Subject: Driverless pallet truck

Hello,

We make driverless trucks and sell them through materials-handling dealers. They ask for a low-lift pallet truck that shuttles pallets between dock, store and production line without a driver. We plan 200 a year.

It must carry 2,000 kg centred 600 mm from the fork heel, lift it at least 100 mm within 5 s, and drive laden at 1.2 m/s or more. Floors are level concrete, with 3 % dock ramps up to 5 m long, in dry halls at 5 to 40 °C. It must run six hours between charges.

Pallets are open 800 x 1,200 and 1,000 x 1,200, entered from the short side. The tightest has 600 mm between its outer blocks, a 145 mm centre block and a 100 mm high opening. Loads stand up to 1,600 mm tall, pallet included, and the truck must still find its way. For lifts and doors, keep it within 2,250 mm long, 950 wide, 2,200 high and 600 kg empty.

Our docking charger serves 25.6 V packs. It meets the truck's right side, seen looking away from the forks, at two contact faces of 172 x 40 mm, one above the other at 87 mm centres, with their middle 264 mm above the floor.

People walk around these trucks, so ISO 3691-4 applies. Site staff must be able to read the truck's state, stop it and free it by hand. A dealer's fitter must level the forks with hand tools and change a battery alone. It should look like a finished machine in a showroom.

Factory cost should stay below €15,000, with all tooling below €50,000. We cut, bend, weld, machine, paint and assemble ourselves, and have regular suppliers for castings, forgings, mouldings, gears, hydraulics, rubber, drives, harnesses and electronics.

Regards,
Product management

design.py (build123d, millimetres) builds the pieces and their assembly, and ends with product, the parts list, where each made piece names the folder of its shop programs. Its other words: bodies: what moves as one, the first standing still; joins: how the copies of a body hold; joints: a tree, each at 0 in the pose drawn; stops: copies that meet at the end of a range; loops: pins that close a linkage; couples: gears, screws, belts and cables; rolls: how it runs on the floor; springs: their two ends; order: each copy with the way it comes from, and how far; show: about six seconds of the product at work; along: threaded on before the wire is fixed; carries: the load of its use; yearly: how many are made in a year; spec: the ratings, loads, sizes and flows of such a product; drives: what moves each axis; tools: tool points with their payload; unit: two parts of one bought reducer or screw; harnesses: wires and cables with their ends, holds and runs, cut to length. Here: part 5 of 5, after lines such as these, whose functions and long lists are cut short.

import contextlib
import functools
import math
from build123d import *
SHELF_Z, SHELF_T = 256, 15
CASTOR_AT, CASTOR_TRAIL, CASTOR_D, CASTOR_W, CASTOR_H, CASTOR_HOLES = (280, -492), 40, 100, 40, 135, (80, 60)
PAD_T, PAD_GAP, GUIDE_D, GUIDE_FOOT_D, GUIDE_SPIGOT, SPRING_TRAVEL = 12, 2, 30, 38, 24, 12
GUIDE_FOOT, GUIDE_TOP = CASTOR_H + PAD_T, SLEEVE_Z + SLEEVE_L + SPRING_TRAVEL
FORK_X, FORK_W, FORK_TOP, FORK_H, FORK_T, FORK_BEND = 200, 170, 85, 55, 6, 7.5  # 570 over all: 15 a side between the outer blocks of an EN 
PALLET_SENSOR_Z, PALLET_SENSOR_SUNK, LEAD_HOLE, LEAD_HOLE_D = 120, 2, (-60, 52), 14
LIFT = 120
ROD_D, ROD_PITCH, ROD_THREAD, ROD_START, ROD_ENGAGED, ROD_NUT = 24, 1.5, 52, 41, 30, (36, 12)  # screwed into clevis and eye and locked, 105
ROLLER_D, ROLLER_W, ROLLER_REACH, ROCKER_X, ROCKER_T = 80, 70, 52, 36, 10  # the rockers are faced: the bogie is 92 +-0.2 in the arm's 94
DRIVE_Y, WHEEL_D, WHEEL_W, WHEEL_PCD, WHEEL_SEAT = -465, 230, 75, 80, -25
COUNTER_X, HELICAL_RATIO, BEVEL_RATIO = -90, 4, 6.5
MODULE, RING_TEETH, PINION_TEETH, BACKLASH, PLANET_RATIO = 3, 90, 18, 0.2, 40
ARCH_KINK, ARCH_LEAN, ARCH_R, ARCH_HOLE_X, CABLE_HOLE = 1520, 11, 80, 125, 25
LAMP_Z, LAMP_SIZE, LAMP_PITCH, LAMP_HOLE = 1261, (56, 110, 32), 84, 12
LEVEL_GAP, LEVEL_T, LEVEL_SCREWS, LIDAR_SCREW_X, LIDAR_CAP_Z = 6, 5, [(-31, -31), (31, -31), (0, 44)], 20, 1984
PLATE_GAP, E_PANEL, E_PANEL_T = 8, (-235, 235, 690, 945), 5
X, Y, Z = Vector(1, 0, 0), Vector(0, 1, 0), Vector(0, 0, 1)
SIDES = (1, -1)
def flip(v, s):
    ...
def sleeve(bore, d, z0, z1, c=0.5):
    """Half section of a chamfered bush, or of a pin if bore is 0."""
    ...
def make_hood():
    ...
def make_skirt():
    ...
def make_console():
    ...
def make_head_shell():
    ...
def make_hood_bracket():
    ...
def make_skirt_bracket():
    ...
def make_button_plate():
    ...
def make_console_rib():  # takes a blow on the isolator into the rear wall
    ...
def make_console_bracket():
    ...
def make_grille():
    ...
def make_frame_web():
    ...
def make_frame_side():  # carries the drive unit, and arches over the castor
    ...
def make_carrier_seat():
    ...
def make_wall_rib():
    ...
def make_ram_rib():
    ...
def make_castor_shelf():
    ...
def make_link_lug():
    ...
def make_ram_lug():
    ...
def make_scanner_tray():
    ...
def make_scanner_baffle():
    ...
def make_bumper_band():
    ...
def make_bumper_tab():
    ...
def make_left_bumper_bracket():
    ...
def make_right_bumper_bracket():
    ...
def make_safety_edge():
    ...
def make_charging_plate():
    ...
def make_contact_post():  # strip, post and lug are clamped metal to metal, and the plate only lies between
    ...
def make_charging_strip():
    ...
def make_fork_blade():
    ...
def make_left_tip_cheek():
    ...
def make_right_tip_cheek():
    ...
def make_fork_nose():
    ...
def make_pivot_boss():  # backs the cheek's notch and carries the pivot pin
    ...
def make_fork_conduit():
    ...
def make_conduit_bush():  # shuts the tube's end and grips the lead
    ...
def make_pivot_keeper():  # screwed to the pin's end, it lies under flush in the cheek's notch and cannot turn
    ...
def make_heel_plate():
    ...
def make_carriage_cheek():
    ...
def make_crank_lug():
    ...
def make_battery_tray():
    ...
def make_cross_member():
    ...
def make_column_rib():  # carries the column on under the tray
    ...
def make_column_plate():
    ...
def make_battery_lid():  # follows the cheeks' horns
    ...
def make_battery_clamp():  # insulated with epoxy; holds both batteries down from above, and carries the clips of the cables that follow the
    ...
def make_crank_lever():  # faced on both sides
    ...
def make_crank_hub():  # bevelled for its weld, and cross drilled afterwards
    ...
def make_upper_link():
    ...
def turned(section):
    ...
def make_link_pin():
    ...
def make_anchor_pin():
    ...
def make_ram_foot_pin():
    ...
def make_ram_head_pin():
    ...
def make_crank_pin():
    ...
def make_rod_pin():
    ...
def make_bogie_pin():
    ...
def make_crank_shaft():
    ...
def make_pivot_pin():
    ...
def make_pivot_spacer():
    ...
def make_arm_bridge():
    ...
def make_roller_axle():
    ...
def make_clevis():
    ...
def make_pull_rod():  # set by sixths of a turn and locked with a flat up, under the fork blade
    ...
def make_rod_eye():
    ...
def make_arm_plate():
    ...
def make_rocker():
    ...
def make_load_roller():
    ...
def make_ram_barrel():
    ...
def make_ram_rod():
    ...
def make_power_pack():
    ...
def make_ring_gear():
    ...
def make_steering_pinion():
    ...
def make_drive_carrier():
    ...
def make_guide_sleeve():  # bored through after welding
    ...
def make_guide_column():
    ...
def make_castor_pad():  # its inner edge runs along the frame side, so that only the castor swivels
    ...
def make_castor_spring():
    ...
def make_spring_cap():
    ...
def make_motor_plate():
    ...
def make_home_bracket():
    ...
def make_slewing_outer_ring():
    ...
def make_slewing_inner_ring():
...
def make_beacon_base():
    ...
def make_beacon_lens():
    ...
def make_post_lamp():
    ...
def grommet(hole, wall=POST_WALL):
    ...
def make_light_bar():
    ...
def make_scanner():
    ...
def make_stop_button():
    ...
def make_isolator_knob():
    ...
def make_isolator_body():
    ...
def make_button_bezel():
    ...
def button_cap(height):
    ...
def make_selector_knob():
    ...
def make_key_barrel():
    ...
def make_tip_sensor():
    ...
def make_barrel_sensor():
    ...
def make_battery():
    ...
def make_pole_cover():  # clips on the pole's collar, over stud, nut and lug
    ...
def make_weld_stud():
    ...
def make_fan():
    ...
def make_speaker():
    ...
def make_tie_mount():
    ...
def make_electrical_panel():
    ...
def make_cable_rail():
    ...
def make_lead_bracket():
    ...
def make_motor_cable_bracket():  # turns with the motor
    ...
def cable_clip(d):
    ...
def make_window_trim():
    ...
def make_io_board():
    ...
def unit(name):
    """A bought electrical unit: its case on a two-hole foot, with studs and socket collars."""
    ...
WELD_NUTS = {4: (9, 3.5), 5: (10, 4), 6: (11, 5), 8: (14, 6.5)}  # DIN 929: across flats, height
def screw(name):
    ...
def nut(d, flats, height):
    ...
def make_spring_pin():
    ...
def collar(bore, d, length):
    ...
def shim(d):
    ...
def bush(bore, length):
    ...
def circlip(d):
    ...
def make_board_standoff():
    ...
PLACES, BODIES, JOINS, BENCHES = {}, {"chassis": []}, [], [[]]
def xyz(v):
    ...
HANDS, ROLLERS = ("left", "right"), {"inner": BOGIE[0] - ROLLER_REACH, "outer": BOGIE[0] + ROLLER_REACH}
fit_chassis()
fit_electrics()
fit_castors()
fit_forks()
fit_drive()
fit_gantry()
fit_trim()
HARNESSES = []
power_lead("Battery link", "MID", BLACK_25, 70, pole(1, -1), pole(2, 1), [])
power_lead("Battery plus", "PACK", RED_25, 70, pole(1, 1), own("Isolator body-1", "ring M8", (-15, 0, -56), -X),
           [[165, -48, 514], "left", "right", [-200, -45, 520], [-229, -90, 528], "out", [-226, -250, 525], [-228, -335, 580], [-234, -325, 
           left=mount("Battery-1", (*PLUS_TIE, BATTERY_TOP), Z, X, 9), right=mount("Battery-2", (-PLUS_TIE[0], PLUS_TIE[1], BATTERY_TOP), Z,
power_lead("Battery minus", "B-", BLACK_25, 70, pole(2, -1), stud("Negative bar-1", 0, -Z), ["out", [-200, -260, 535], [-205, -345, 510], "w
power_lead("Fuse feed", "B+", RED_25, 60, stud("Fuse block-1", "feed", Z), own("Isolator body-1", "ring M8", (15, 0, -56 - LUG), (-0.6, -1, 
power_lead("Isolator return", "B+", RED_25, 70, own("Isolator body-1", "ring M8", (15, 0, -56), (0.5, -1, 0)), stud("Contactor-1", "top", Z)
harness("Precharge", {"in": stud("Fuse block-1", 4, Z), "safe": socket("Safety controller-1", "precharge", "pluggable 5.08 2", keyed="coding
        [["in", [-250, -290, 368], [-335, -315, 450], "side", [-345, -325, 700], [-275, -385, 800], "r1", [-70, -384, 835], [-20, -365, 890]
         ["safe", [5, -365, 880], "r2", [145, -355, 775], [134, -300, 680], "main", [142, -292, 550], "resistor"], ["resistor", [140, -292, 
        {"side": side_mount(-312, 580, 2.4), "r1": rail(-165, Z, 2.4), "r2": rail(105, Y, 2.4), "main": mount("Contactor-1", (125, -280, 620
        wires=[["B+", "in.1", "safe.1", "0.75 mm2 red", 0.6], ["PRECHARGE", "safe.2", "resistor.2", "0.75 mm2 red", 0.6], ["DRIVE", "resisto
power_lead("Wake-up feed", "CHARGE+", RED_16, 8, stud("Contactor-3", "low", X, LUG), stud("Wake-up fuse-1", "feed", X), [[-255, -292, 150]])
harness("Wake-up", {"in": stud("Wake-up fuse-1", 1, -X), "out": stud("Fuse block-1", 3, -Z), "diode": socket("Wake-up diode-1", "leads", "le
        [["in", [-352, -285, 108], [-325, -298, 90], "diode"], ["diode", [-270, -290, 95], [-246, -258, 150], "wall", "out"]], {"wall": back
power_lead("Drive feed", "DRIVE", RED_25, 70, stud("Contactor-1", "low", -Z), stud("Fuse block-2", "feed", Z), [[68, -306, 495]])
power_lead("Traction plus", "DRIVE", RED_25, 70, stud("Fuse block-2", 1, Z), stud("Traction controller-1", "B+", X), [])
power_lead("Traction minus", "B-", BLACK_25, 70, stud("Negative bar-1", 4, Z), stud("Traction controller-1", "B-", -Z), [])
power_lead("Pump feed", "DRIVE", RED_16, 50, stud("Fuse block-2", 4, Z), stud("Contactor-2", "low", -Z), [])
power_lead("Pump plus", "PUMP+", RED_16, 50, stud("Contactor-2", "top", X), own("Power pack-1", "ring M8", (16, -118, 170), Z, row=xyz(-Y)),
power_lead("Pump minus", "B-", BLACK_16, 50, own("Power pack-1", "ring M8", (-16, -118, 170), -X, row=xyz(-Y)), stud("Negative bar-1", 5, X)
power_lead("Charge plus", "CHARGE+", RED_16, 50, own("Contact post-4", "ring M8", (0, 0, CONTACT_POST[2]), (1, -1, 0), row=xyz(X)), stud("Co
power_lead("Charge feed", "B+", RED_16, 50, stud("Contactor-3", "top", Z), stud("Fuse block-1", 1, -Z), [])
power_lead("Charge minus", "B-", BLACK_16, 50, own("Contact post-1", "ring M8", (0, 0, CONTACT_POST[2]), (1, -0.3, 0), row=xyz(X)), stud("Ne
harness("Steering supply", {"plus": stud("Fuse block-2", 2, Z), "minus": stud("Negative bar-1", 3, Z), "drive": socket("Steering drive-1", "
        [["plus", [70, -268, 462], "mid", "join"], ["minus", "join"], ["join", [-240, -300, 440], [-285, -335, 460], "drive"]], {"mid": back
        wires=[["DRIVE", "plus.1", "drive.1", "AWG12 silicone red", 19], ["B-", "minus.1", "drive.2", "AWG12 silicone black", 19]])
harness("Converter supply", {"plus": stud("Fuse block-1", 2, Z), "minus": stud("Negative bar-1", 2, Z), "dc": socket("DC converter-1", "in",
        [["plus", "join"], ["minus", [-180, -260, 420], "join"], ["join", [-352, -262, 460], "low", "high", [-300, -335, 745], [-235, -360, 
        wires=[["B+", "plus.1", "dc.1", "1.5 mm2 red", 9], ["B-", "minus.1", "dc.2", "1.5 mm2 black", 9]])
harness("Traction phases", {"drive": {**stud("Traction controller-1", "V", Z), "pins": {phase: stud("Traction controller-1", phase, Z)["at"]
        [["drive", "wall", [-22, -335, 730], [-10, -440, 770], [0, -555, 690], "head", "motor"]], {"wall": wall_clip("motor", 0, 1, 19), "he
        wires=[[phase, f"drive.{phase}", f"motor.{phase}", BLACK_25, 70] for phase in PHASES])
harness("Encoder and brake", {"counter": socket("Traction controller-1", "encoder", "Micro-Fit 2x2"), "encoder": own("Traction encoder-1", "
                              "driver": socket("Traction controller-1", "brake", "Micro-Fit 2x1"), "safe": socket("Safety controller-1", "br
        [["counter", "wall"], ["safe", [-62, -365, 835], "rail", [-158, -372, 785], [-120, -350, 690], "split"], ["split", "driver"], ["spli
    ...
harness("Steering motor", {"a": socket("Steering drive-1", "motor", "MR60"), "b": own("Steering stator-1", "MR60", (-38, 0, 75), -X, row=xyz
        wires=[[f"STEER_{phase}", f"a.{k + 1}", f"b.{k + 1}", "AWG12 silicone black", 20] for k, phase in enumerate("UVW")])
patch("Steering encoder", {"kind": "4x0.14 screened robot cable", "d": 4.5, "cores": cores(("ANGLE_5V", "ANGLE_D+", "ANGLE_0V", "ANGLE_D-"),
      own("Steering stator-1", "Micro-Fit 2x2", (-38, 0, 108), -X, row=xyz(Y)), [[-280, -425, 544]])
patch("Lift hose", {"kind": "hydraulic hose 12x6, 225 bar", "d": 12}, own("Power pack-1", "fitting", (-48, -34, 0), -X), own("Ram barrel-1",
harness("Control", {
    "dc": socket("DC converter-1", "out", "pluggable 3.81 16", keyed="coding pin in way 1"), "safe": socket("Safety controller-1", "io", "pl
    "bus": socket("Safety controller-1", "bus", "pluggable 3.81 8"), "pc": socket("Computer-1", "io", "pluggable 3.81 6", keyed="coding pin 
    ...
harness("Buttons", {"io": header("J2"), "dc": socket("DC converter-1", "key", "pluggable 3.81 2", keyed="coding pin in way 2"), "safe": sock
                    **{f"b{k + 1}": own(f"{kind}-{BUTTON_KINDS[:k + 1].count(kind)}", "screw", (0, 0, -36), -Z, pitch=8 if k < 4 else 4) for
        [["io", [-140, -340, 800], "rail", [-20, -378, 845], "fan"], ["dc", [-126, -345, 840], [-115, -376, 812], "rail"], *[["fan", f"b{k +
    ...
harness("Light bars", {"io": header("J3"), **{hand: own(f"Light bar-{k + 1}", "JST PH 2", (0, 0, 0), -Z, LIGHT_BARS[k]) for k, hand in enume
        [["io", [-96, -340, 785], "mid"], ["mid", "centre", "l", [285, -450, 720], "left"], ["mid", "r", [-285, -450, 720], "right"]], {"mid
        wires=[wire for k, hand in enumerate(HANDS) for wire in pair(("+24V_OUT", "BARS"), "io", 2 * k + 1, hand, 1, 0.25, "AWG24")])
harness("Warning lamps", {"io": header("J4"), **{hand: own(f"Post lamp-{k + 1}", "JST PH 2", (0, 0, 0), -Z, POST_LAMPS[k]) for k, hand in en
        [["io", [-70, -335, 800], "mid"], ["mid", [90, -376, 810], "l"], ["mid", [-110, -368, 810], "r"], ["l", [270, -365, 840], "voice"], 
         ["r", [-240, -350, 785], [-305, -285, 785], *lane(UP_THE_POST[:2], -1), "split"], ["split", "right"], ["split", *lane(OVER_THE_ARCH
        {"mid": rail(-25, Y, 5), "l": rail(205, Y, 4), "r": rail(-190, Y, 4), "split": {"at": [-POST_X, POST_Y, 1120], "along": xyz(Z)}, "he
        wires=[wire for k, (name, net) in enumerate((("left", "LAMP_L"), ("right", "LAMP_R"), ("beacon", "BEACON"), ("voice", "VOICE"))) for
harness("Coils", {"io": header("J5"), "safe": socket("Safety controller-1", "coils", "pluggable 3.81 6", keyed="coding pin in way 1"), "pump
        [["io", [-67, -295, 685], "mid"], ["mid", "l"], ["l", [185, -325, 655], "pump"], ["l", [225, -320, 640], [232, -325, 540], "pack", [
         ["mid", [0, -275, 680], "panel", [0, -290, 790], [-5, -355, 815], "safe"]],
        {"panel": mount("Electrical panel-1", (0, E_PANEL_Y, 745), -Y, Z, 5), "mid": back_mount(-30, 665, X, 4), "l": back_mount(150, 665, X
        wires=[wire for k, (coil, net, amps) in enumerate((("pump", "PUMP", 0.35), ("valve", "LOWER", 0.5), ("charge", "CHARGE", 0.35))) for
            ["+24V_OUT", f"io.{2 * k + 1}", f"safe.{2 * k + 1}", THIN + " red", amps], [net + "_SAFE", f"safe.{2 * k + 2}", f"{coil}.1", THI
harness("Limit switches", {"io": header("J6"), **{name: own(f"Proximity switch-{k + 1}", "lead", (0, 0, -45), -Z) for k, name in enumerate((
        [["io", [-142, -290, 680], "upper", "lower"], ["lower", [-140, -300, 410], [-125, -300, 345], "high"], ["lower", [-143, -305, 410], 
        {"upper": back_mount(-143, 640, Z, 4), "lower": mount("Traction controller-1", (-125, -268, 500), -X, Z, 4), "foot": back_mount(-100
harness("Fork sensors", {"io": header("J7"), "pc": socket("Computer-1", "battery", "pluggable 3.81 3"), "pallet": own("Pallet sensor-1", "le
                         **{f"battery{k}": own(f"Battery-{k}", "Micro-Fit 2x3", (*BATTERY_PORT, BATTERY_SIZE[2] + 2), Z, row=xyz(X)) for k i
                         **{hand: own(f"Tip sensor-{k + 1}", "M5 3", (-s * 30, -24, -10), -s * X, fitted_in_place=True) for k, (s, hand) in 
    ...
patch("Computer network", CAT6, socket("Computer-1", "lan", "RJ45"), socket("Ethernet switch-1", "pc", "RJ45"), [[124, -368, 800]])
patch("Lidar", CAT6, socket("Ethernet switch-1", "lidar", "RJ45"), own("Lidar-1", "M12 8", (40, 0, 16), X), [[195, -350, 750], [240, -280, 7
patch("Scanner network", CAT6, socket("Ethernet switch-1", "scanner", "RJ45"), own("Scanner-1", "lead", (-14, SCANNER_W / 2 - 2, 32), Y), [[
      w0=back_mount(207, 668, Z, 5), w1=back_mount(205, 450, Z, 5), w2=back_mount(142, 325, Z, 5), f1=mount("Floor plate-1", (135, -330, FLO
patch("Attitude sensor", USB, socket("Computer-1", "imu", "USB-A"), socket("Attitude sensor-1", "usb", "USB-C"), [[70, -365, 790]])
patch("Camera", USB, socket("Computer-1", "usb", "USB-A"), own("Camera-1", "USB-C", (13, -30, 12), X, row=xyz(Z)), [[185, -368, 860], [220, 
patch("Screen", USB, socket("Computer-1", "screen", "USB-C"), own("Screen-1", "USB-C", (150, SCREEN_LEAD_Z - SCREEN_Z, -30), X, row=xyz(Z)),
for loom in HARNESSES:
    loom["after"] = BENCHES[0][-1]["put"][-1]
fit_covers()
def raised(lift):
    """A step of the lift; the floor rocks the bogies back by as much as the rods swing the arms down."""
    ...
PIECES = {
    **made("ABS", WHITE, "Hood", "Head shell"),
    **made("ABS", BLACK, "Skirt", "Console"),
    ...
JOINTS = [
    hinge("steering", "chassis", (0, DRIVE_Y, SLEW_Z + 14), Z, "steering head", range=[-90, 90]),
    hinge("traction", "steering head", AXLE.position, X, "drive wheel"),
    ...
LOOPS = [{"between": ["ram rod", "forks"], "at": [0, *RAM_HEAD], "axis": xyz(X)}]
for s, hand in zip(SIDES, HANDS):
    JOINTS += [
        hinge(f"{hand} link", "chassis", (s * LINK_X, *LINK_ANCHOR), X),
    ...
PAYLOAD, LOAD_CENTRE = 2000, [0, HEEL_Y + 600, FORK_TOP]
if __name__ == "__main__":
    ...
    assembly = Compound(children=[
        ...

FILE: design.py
        *[place * piece for piece in [make_frame_web()] for place in PLACES["Frame web"]],  # Frame web
        *[place * piece for piece in [make_frame_side()] for place in PLACES["Frame side"]],  # Frame side
        *[place * piece for piece in [make_ram_rib()] for place in PLACES["Ram rib"]],  # Ram rib
        *[place * piece for piece in [make_carrier_seat()] for place in PLACES["Carrier seat"]],  # Carrier seat
        PLACES["Wall rib"][0] * make_wall_rib(),  # Wall rib-1
        *[place * piece for piece in [make_castor_shelf()] for place in PLACES["Castor shelf"]],  # Castor shelf
        *[place * piece for piece in [make_link_lug()] for place in PLACES["Link lug"]],  # Link lug
        *[place * piece for piece in [make_ram_lug()] for place in PLACES["Ram lug"]],  # Ram lug
        *[place * piece for piece in [nut(8, *WELD_NUTS[8])] for place in PLACES["Weld nut M8"]],  # Weld nut M8
        PLACES["Scanner tray"][0] * make_scanner_tray(),  # Scanner tray-1
        *[place * piece for piece in [nut(5, *WELD_NUTS[5])] for place in PLACES["Weld nut M5"]],  # Weld nut M5
        PLACES["Scanner baffle"][0] * make_scanner_baffle(),  # Scanner baffle-1
        *[place * piece for piece in [make_weld_stud()] for place in PLACES["Weld stud"]],  # Weld stud
        PLACES["Speaker"][0] * make_speaker(),  # Speaker-1
        *[place * piece for piece in [nut(4, 7, 3.2)] for place in PLACES["Nut M4"]],  # Nut M4
        PLACES["Fan"][0] * make_fan(),  # Fan-1
        *[place * piece for piece in [make_grille()] for place in PLACES["Grille"]],  # Grille
        *[place * piece for piece in [make_castor_pad()] for place in PLACES["Castor pad"]],  # Castor pad
        *[place * piece for piece in [make_castor_spring()] for place in PLACES["Castor spring"]],  # Castor spring
        *[place * piece for piece in [make_castor_plate()] for place in PLACES["Castor plate"]],  # Castor plate
        *[place * piece for piece in [make_castor_fork()] for place in PLACES["Castor fork"]],  # Castor fork
        *[place * piece for piece in [make_castor_hub()] for place in PLACES["Castor hub"]],  # Castor hub
        *[place * piece for piece in [tyre(76, CASTOR_D, CASTOR_W)] for place in PLACES["Castor tyre"]],  # Castor tyre
        *[place * piece for piece in [screw("Cap screw M8x20")] for place in PLACES["Cap screw M8x20"]],  # Cap screw M8x20
        PLACES["Power pack"][0] * make_power_pack(),  # Power pack-1
        *[place * piece for piece in [screw("Button screw M10x30")] for place in PLACES["Button screw M10x30"]],  # Button screw M10x30
        *[place * piece for piece in [collar(5.3, 10, PLATE_GAP)] for place in PLACES["Panel spacer"]],  # Panel spacer
        PLACES["Electrical panel"][0] * make_electrical_panel(),  # Electrical panel-1
        *[place * piece for piece in [screw("Cap screw M5x20")] for place in PLACES["Cap screw M5x20"]],  # Cap screw M5x20
        PLACES["Traction controller"][0] * unit("Traction controller"),  # Traction controller-1
        PLACES["Steering drive"][0] * unit("Steering drive"),  # Steering drive-1
        *[place * piece for piece in [unit("Fuse block")] for place in PLACES["Fuse block"]],  # Fuse block
        PLACES["Negative bar"][0] * unit("Negative bar"),  # Negative bar-1
        *[place * piece for piece in [unit("Contactor")] for place in PLACES["Contactor"]],  # Contactor
        PLACES["Precharge resistor"][0] * unit("Precharge resistor"),  # Precharge resistor-1
        PLACES["Wake-up diode"][0] * unit("Wake-up diode"),  # Wake-up diode-1
        PLACES["Wake-up fuse"][0] * unit("Wake-up fuse"),  # Wake-up fuse-1
        PLACES["Window trim"][0] * make_window_trim(),  # Window trim-1
        *[place * piece for piece in [make_lead_bracket()] for place in PLACES["Lead bracket"]],  # Lead bracket
        PLACES["Computer"][0] * unit("Computer"),  # Computer-1
        PLACES["Ethernet switch"][0] * unit("Ethernet switch"),  # Ethernet switch-1
        PLACES["Safety controller"][0] * unit("Safety controller"),  # Safety controller-1
        PLACES["DC converter"][0] * unit("DC converter"),  # DC converter-1
        PLACES["Attitude sensor"][0] * unit("Attitude sensor"),  # Attitude sensor-1
        *[place * piece for piece in [screw("Cap screw M5x10")] for place in PLACES["Cap screw M5x10"]],  # Cap screw M5x10
        *[place * piece for piece in [make_board_standoff()] for place in PLACES["Board standoff"]],  # Board standoff
        PLACES["IO board"][0] * make_io_board(),  # IO board-1
        *[place * piece for piece in [screw("Cap screw M3x6")] for place in PLACES["Cap screw M3x6"]],  # Cap screw M3x6
        *[place * piece for piece in [make_barrel_sensor()] for place in PLACES["Proximity switch"]],  # Proximity switch
        *[place * piece for piece in [nut(12, 17, 4)] for place in PLACES["Sensor nut"]],  # Sensor nut
        PLACES["Scanner"][0] * make_scanner(),  # Scanner-1
        *[place * piece for piece in [screw("Cap screw M5x25")] for place in PLACES["Cap screw M5x25"]],  # Cap screw M5x25
        PLACES["Charging plate"][0] * make_charging_plate(),  # Charging plate-1
        *[place * piece for piece in [make_charging_strip()] for place in PLACES["Charging strip"]],  # Charging strip
        *[place * piece for piece in [make_contact_post()] for place in PLACES["Contact post"]],  # Contact post
        *[place * piece for piece in [screw("Sunk screw M8x50")] for place in PLACES["Sunk screw M8x50"]],  # Sunk screw M8x50
        *[place * piece for piece in [nut(8, 13, 6.8)] for place in PLACES["Nut M8"]],  # Nut M8
        *[place * piece for piece in [screw("Cap screw M5x30")] for place in PLACES["Cap screw M5x30"]],  # Cap screw M5x30
        PLACES["Ram barrel"][0] * make_ram_barrel(),  # Ram barrel-1
        PLACES["Ram rod"][0] * make_ram_rod(),  # Ram rod-1
        PLACES["Ram foot pin"][0] * make_ram_foot_pin(),  # Ram foot pin-1
        *[place * piece for piece in [circlip(25)] for place in PLACES["Circlip 25"]],  # Circlip 25
        PLACES["Heel plate"][0] * make_heel_plate(),  # Heel plate-1
        *[place * piece for piece in [make_fork_blade()] for place in PLACES["Fork blade"]],  # Fork blade
        *[place * piece for piece in [make_left_tip_cheek()] for place in PLACES["Left tip cheek"]],  # Left tip cheek
        *[place * piece for piece in [make_right_tip_cheek()] for place in PLACES["Right tip cheek"]],  # Right tip cheek
        *[place * piece for piece in [make_fork_nose()] for place in PLACES["Fork nose"]],  # Fork nose
        *[place * piece for piece in [make_carriage_cheek()] for place in PLACES["Carriage cheek"]],  # Carriage cheek
        *[place * piece for piece in [make_crank_lug()] for place in PLACES["Crank lug"]],  # Crank lug
        PLACES["Battery tray"][0] * make_battery_tray(),  # Battery tray-1
        *[place * piece for piece in [make_column_rib()] for place in PLACES["Column rib"]],  # Column rib
        PLACES["Cross member"][0] * make_cross_member(),  # Cross member-1
        *[place * piece for piece in [make_column_plate()] for place in PLACES["Column plate"]],  # Column plate
        *[place * piece for piece in [make_pivot_boss()] for place in PLACES["Pivot boss"]],  # Pivot boss
        *[place * piece for piece in [make_fork_conduit()] for place in PLACES["Fork conduit"]],  # Fork conduit
        *[place * piece for piece in [make_conduit_bush()] for place in PLACES["Conduit bush"]],  # Conduit bush
        *[place * piece for piece in [grommet(LEAD_HOLE_D, FORK_T)] for place in PLACES["Fork grommet"]],  # Fork grommet
        *[place * piece for piece in [make_pivot_spacer()] for place in PLACES["Pivot spacer"]],  # Pivot spacer
        *[place * piece for piece in [make_arm_bridge()] for place in PLACES["Arm bridge"]],  # Arm bridge
        *[place * piece for piece in [make_arm_plate()] for place in PLACES["Arm plate"]],  # Arm plate
        *[place * piece for piece in [make_rocker()] for place in PLACES["Rocker"]],  # Rocker
        *[place * piece for piece in [bush(20, 10)] for place in PLACES["Bush 20x10"]],  # Bush 20x10
        *[place * piece for piece in [make_roller_axle()] for place in PLACES["Roller axle"]],  # Roller axle
        *[place * piece for piece in [collar(20.1, 28, ROCKER_X - ROLLER_W / 2)] for place in PLACES["Shim ring"]],  # Shim ring
        *[place * piece for piece in [shim(20)] for place in PLACES["Shim 20"]],  # Shim 20
        *[place * piece for piece in [shim(25)] for place in PLACES["Shim 25"]],  # Shim 25
        *[place * piece for piece in [shim(30)] for place in PLACES["Shim 30"]],  # Shim 30
        *[place * piece for piece in [make_load_roller()] for place in PLACES["Load roller"]],  # Load roller
        *[place * piece for piece in [collar(28.7, 47, 14)] for place in PLACES["Bearing outer ring"]],  # Bearing outer ring
        *[place * piece for piece in [collar(20, 28.6, 14)] for place in PLACES["Bearing inner ring"]],  # Bearing inner ring
        *[place * piece for piece in [make_bogie_pin()] for place in PLACES["Bogie pin"]],  # Bogie pin
        *[place * piece for piece in [circlip(20)] for place in PLACES["Circlip 20"]],  # Circlip 20
        *[place * piece for piece in [make_pull_rod()] for place in PLACES["Pull rod"]],  # Pull rod
        *[place * piece for piece in [make_rod_eye()] for place in PLACES["Rod eye"]],  # Rod eye
        *[place * piece for piece in [nut(ROD_D, *ROD_NUT)] for place in PLACES["Rod nut"]],  # Rod nut
        *[place * piece for piece in [nut(ROD_D, *ROD_NUT)] for place in PLACES["Left-hand rod nut"]],  # Left-hand rod nut
        *[place * piece for piece in [make_clevis()] for place in PLACES["Clevis"]],  # Clevis
        *[place * piece for piece in [make_crank_lever()] for place in PLACES["Crank lever"]],  # Crank lever
        *[place * piece for piece in [make_crank_hub()] for place in PLACES["Crank hub"]],  # Crank hub
        *[place * piece for piece in [bush(25, 20)] for place in PLACES["Bush 25x20"]],  # Bush 25x20
        *[place * piece for piece in [bush(25, 15)] for place in PLACES["Bush 25x15"]],  # Bush 25x15
        *[place * piece for piece in [bush(25, 30)] for place in PLACES["Bush 25x30"]],  # Bush 25x30
        *[place * piece for piece in [make_crank_pin()] for place in PLACES["Crank pin"]],  # Crank pin
        *[place * piece for piece in [make_rod_pin()] for place in PLACES["Rod pin"]],  # Rod pin
        *[place * piece for piece in [make_pivot_pin()] for place in PLACES["Pivot pin"]],  # Pivot pin
        *[place * piece for piece in [make_pivot_keeper()] for place in PLACES["Pivot keeper"]],  # Pivot keeper
        *[place * piece for piece in [screw("Sunk screw M6x16")] for place in PLACES["Sunk screw M6x16"]],  # Sunk screw M6x16
        *[place * piece for piece in [screw("Button screw M4x10")] for place in PLACES["Button screw M4x10"]],  # Button screw M4x10
        *[place * piece for piece in [make_tip_sensor()] for place in PLACES["Tip sensor"]],  # Tip sensor
        *[place * piece for piece in [bush(30, 15)] for place in PLACES["Bush 30x15"]],  # Bush 30x15
        PLACES["Crank shaft"][0] * make_crank_shaft(),  # Crank shaft-1
        *[place * piece for piece in [circlip(30)] for place in PLACES["Circlip 30"]],  # Circlip 30
        *[place * piece for piece in [make_spring_pin()] for place in PLACES["Spring pin"]],  # Spring pin
        PLACES["Pallet sensor"][0] * make_barrel_sensor(),  # Pallet sensor-1
        PLACES["Ram head pin"][0] * make_ram_head_pin(),  # Ram head pin-1
        *[place * piece for piece in [make_anchor_pin()] for place in PLACES["Anchor pin"]],  # Anchor pin
        *[place * piece for piece in [make_upper_link()] for place in PLACES["Upper link"]],  # Upper link
        *[place * piece for piece in [bush(20, 15)] for place in PLACES["Bush 20x15"]],  # Bush 20x15
        *[place * piece for piece in [make_link_pin()] for place in PLACES["Link pin"]],  # Link pin
        *[place * piece for piece in [make_battery()] for place in PLACES["Battery"]],  # Battery
        *[place * piece for piece in [make_pole_cover()] for place in PLACES["Pole cover"]],  # Pole cover
        PLACES["Battery clamp"][0] * make_battery_clamp(),  # Battery clamp-1
        *[place * piece for piece in [screw("Cap screw M8x12")] for place in PLACES["Cap screw M8x12"]],  # Cap screw M8x12
        *[place * piece for piece in [screw("Cap screw M6x8")] for place in PLACES["Cap screw M6x8"]],  # Cap screw M6x8
        *[place * piece for piece in [make_guide_column()] for place in PLACES["Guide column"]],  # Guide column
        PLACES["Drive carrier"][0] * make_drive_carrier(),  # Drive carrier-1
        *[place * piece for piece in [make_guide_sleeve()] for place in PLACES["Guide sleeve"]],  # Guide sleeve
        *[place * piece for piece in [turned(sleeve(0, 16, 0, 60, 1))] for place in PLACES["Steering stop"]],  # Steering stop
        PLACES["Slewing outer ring"][0] * make_slewing_outer_ring(),  # Slewing outer ring-1
        PLACES["Slewing inner ring"][0] * make_slewing_inner_ring(),  # Slewing inner ring-1
        *[place * piece for piece in [screw("Cap screw M8x30")] for place in PLACES["Cap screw M8x30"]],  # Cap screw M8x30
        PLACES["Gearbox case"][0] * make_gearbox_case(),  # Gearbox case-1
        PLACES["Gearbox input"][0] * make_gearbox_input(),  # Gearbox input-1
        PLACES["Gearbox countershaft"][0] * make_gearbox_countershaft(),  # Gearbox countershaft-1
        PLACES["Gearbox output"][0] * make_gearbox_output(),  # Gearbox output-1
        PLACES["Drive wheel hub"][0] * make_drive_wheel_hub(),  # Drive wheel hub-1
        PLACES["Drive tyre"][0] * tyre(184, WHEEL_D, WHEEL_W),  # Drive tyre-1
        *[place * piece for piece in [screw("Cap screw M10x30")] for place in PLACES["Cap screw M10x30"]],  # Cap screw M10x30
        PLACES["Ring gear"][0] * make_ring_gear(),  # Ring gear-1
        *[place * piece for piece in [screw("Sunk screw M8x40")] for place in PLACES["Sunk screw M8x40"]],  # Sunk screw M8x40
        PLACES["Motor plate"][0] * make_motor_plate(),  # Motor plate-1

        *[place * piece for piece in [screw("Sunk screw M8x60")] for place in PLACES["Sunk screw M8x60"]],  # Sunk screw M8x60
        PLACES["Traction stator"][0] * make_traction_stator(),  # Traction stator-1
        PLACES["Traction rotor"][0] * make_traction_rotor(),  # Traction rotor-1
        *[place * piece for piece in [screw("Cap screw M8x25")] for place in PLACES["Cap screw M8x25"]],  # Cap screw M8x25
        PLACES["Brake body"][0] * make_brake_body(),  # Brake body-1
        PLACES["Brake disc"][0] * make_brake_disc(),  # Brake disc-1
        PLACES["Cap screw M6x60"][0] * screw("Cap screw M6x60"),  # Cap screw M6x60-1
        *[place * piece for piece in [screw("Cap screw M6x65")] for place in PLACES["Cap screw M6x65"]],  # Cap screw M6x65
        PLACES["Motor cable bracket"][0] * make_motor_cable_bracket(),  # Motor cable bracket-1
        PLACES["Traction encoder"][0] * make_traction_encoder(),  # Traction encoder-1
        *[place * piece for piece in [screw("Cap screw M4x10")] for place in PLACES["Cap screw M4x10"]],  # Cap screw M4x10
        PLACES["Planetary case"][0] * make_planetary_case(),  # Planetary case-1
        PLACES["Planetary input"][0] * make_planetary_input(),  # Planetary input-1
        PLACES["Planetary output"][0] * make_planetary_output(),  # Planetary output-1
        PLACES["Key"][0] * make_key(),  # Key-1
        PLACES["Steering pinion"][0] * make_steering_pinion(),  # Steering pinion-1
        PLACES["End washer"][0] * collar(8.4, 24, 2),  # End washer-1
        PLACES["Steering stator"][0] * make_steering_stator(),  # Steering stator-1
        PLACES["Steering rotor"][0] * make_steering_rotor(),  # Steering rotor-1
        *[place * piece for piece in [screw("Cap screw M5x16")] for place in PLACES["Cap screw M5x16"]],  # Cap screw M5x16
        *[place * piece for piece in [screw("Cap screw M6x20")] for place in PLACES["Cap screw M6x20"]],  # Cap screw M6x20
        PLACES["Home bracket"][0] * make_home_bracket(),  # Home bracket-1
        *[place * piece for piece in [make_spring_cap()] for place in PLACES["Spring cap"]],  # Spring cap
        *[place * piece for piece in [screw("Cap screw M12x35")] for place in PLACES["Cap screw M12x35"]],  # Cap screw M12x35
        PLACES["Cable rail"][0] * make_cable_rail(),  # Cable rail-1
        PLACES["Cross bar"][0] * make_cross_bar(),  # Cross bar-1
        PLACES["Screen housing"][0] * make_screen_housing(),  # Screen housing-1
        *[place * piece for piece in [nut(4, *WELD_NUTS[4])] for place in PLACES["Weld nut M4"]],  # Weld nut M4
        *[place * piece for piece in [make_post()] for place in PLACES["Post"]],  # Post
        *[place * piece for piece in [make_post_lug()] for place in PLACES["Post lug"]],  # Post lug
        *[place * piece for piece in [grommet(LAMP_HOLE)] for place in PLACES["Lamp grommet"]],  # Lamp grommet
        *[place * piece for piece in [grommet(CABLE_HOLE)] for place in PLACES["Cable grommet"]],  # Cable grommet
        PLACES["Screen"][0] * make_screen(),  # Screen-1
        PLACES["Screen glass"][0] * make_screen_glass(),  # Screen glass-1
        PLACES["Arch"][0] * make_arch(),  # Arch-1
        *[place * piece for piece in [make_arch_foot()] for place in PLACES["Arch foot"]],  # Arch foot
        PLACES["Head plate"][0] * make_head_plate(),  # Head plate-1
        PLACES["Lidar bracket"][0] * make_lidar_bracket(),  # Lidar bracket-1
        PLACES["Beacon base"][0] * make_beacon_base(),  # Beacon base-1
        PLACES["Beacon lens"][0] * make_beacon_lens(),  # Beacon lens-1
        *[place * piece for piece in [collar(4.3, 9, 0.8)] for place in PLACES["Washer M4"]],  # Washer M4
        *[place * piece for piece in [screw("Cap screw M4x12")] for place in PLACES["Cap screw M4x12"]],  # Cap screw M4x12
        PLACES["Camera"][0] * make_camera(),  # Camera-1
        *[place * piece for piece in [collar(4.5, 10, LEVEL_GAP)] for place in PLACES["Levelling buffer"]],  # Levelling buffer
        PLACES["Levelling plate"][0] * make_levelling_plate(),  # Levelling plate-1
        PLACES["Lidar"][0] * make_lidar(),  # Lidar-1
        *[place * piece for piece in [screw("Cap screw M4x16")] for place in PLACES["Cap screw M4x16"]],  # Cap screw M4x16
        *[place * piece for piece in [screw("Cap screw M8x16")] for place in PLACES["Cap screw M8x16"]],  # Cap screw M8x16
        PLACES["Console bracket"][0] * make_console_bracket(),  # Console bracket-1
        *[place * piece for piece in [nut(6, *WELD_NUTS[6])] for place in PLACES["Weld nut M6"]],  # Weld nut M6
        *[place * piece for piece in [make_console_rib()] for place in PLACES["Console rib"]],  # Console rib
        PLACES["Console"][0] * make_console(),  # Console-1
        PLACES["Button plate"][0] * make_button_plate(),  # Button plate-1
        *[place * piece for piece in [screw("Button screw M5x20")] for place in PLACES["Button screw M5x20"]],  # Button screw M5x20
        PLACES["Large washer"][0] * collar(6.4, 18, 1.6),  # Large washer-1
        *[place * piece for piece in [screw("Button screw M6x16")] for place in PLACES["Button screw M6x16"]],  # Button screw M6x16
        PLACES["Isolator knob"][0] * make_isolator_knob(),  # Isolator knob-1
        PLACES["Isolator body"][0] * make_isolator_body(),  # Isolator body-1
        *[place * piece for piece in [make_button_bezel()] for place in PLACES["Green button"]],  # Green button
        *[place * piece for piece in [button_cap(13)] for place in PLACES["Green button cap"]],  # Green button cap
        *[place * piece for piece in [make_button_bezel()] for place in PLACES["Black button"]],  # Black button
        *[place * piece for piece in [button_cap(13)] for place in PLACES["Black button cap"]],  # Black button cap
        PLACES["Amber button"][0] * make_button_bezel(),  # Amber button-1
        PLACES["Amber button cap"][0] * button_cap(22),  # Amber button cap-1
        PLACES["Selector"][0] * make_button_bezel(),  # Selector-1
        PLACES["Selector cap"][0] * make_selector_knob(),  # Selector cap-1
        PLACES["Key switch"][0] * make_button_bezel(),  # Key switch-1
        PLACES["Key switch cap"][0] * make_key_barrel(),  # Key switch cap-1
        *[place * piece for piece in [collar(22, 29, 5)] for place in PLACES["Panel nut"]],  # Panel nut
        PLACES["Skirt"][0] * make_skirt(),  # Skirt-1
        *[place * piece for piece in [make_skirt_bracket()] for place in PLACES["Skirt bracket"]],  # Skirt bracket
        *[place * piece for piece in [screw("Button screw M5x12")] for place in PLACES["Button screw M5x12"]],  # Button screw M5x12
        *[place * piece for piece in [screw("Cap screw M6x25")] for place in PLACES["Cap screw M6x25"]],  # Cap screw M6x25
        PLACES["Bumper band"][0] * make_bumper_band(),  # Bumper band-1
        PLACES["Bumper tab"][0] * make_bumper_tab(),  # Bumper tab-1
        PLACES["Left bumper bracket"][0] * make_left_bumper_bracket(),  # Left bumper bracket-1
        PLACES["Right bumper bracket"][0] * make_right_bumper_bracket(),  # Right bumper bracket-1
        PLACES["Safety edge"][0] * make_safety_edge(),  # Safety edge-1
        *[place * piece for piece in [screw("Button screw M6x12")] for place in PLACES["Button screw M6x12"]],  # Button screw M6x12
        *[place * piece for piece in [screw("Button screw M8x16")] for place in PLACES["Button screw M8x16"]],  # Button screw M8x16
        *[place * piece for piece in [make_tie_mount()] for place in PLACES["Tie mount"]],  # Tie mount
        *[place * piece for piece in [cable_clip(8)] for place in PLACES["Cable clip 8"]],  # Cable clip 8
        *[place * piece for piece in [cable_clip(9)] for place in PLACES["Cable clip 9"]],  # Cable clip 9
        *[place * piece for piece in [cable_clip(19)] for place in PLACES["Cable clip 19"]],  # Cable clip 19
        *[place * piece for piece in [screw("Cap screw M5x6")] for place in PLACES["Cap screw M5x6"]],  # Cap screw M5x6
        PLACES["Battery lid"][0] * make_battery_lid(),  # Battery lid-1
        PLACES["Screen back"][0] * make_screen_back(),  # Screen back-1
        *[place * piece for piece in [make_post_lamp()] for place in PLACES["Post lamp"]],  # Post lamp
        *[place * piece for piece in [screw("Cap screw M3x16")] for place in PLACES["Cap screw M3x16"]],  # Cap screw M3x16
        PLACES["Head shell"][0] * make_head_shell(),  # Head shell-1
        PLACES["Lidar cap"][0] * make_lidar_cap(),  # Lidar cap-1
        PLACES["Button screw M4x16"][0] * screw("Button screw M4x16"),  # Button screw M4x16-1
        PLACES["Hood"][0] * make_hood(),  # Hood-1
        *[place * piece for piece in [make_hood_bracket()] for place in PLACES["Hood bracket"]],  # Hood bracket
        *[place * piece for piece in [make_light_bar()] for place in PLACES["Light bar"]],  # Light bar
        *[place * piece for piece in [screw("Button screw M4x20")] for place in PLACES["Button screw M4x20"]],  # Button screw M4x20
        *[place * piece for piece in [make_stop_button()] for place in PLACES["Stop button"]],  # Stop button
    ])

product = {
    "name": "Autonomous pallet truck, 2 t",
    "yearly": 200,
    "pieces": PIECES,
    "bodies": BODIES,
    "joins": JOINS,
    "joints": JOINTS,
    "loops": LOOPS,
    "stops": [*[{"joint": f"{hand} suspension", "at": end, "between": [f"{name}-{k + 1}", f"Guide sleeve-{k + 1}"]} for k, hand in enumerate(HANDS) for name, end in (("Spring cap", -SPRING_TRAVEL), ("Guide column", SPRING_TRAVEL))],
              *[{"joint": "lift", "at": end, "between": ["Ram rod-1", "Ram barrel-1"]} for end in (0, LIFT)]],
    "couples": [
        {"follows": "countershaft", "drive": "traction", "ratio": BEVEL_RATIO, "between": ["Gearbox countershaft-1", "Gearbox output-1"], "unit": True},
        {"follows": "traction rotor", "drive": "countershaft", "ratio": -HELICAL_RATIO, "between": ["Gearbox input-1", "Gearbox countershaft-1"], "unit": True},
        {"follows": "pinion", "drive": "steering", "ratio": -RING_TEETH / PINION_TEETH, "between": ["Steering pinion-1", "Ring gear-1"]},
        {"follows": "steering rotor", "drive": "pinion", "ratio": PLANET_RATIO, "between": ["Planetary input-1", "Planetary output-1"], "unit": True},
    ],
    "springs": [{"copy": f"Castor spring-{k}", "from": [f"{hand} plunger", xyz(flip((*CASTOR_AT, GUIDE_FOOT), s))], "to": ["chassis", xyz(flip((*CASTOR_AT, SHELF_Z), s))]} for k, s, hand in zip((1, 2), SIDES, HANDS)],
    "rolls": {"along": xyz(-Y), "driven_by": "traction", "wheels": [["traction", "Drive tyre-1"], *[[body, copy] for body, members in BODIES.items() for copy in members if copy.startswith(("Castor tyre", "Load roller"))]]},
    "drives": [
        {"joint": "traction", "by": ["Traction stator-1", "Traction rotor-1"], "rated": 115, "peak": 280, "speed": 690, "brake": True},  # 1.4 m/s; 1.6 empty, with a weakened field
        {"joint": "steering", "by": ["Steering stator-1", "Steering rotor-1"], "rated": 200, "peak": 400, "speed": 90},
        {"joint": "lift", "by": ["Ram barrel-1", "Ram rod-1"], "rated": 27400, "peak": 30400, "speed": 30, "brake": True},  # 140 and 155 bar; the brake is the check valve
    ],
    "tools": [{"on": "Heel plate-1", "at": LOAD_CENTRE, "payload_kg": PAYLOAD}],
    "carries": [{"on": ["Fork blade-1", "Fork blade-2"], "newtons": round(9.81 * PAYLOAD)}],
    "harnesses": HARNESSES,
    "order": BENCHES[0],
    "show": [
        {"move": {"traction": -300}, "seconds": 1.2},
        *[raised(LIFT * k / 4) for k in (1, 2, 3, 4)],
        {"move": {"traction": 0}, "seconds": 1.2},
        {"move": {"steering": 90}, "seconds": 1},
        *[raised(LIFT * k / 4) for k in (3, 2, 1, 0)],
    ],
    "spec": {"size": [850, 2031, 1995], "grams": 540000, "volts": 25.6, "run_hours": 6},
}
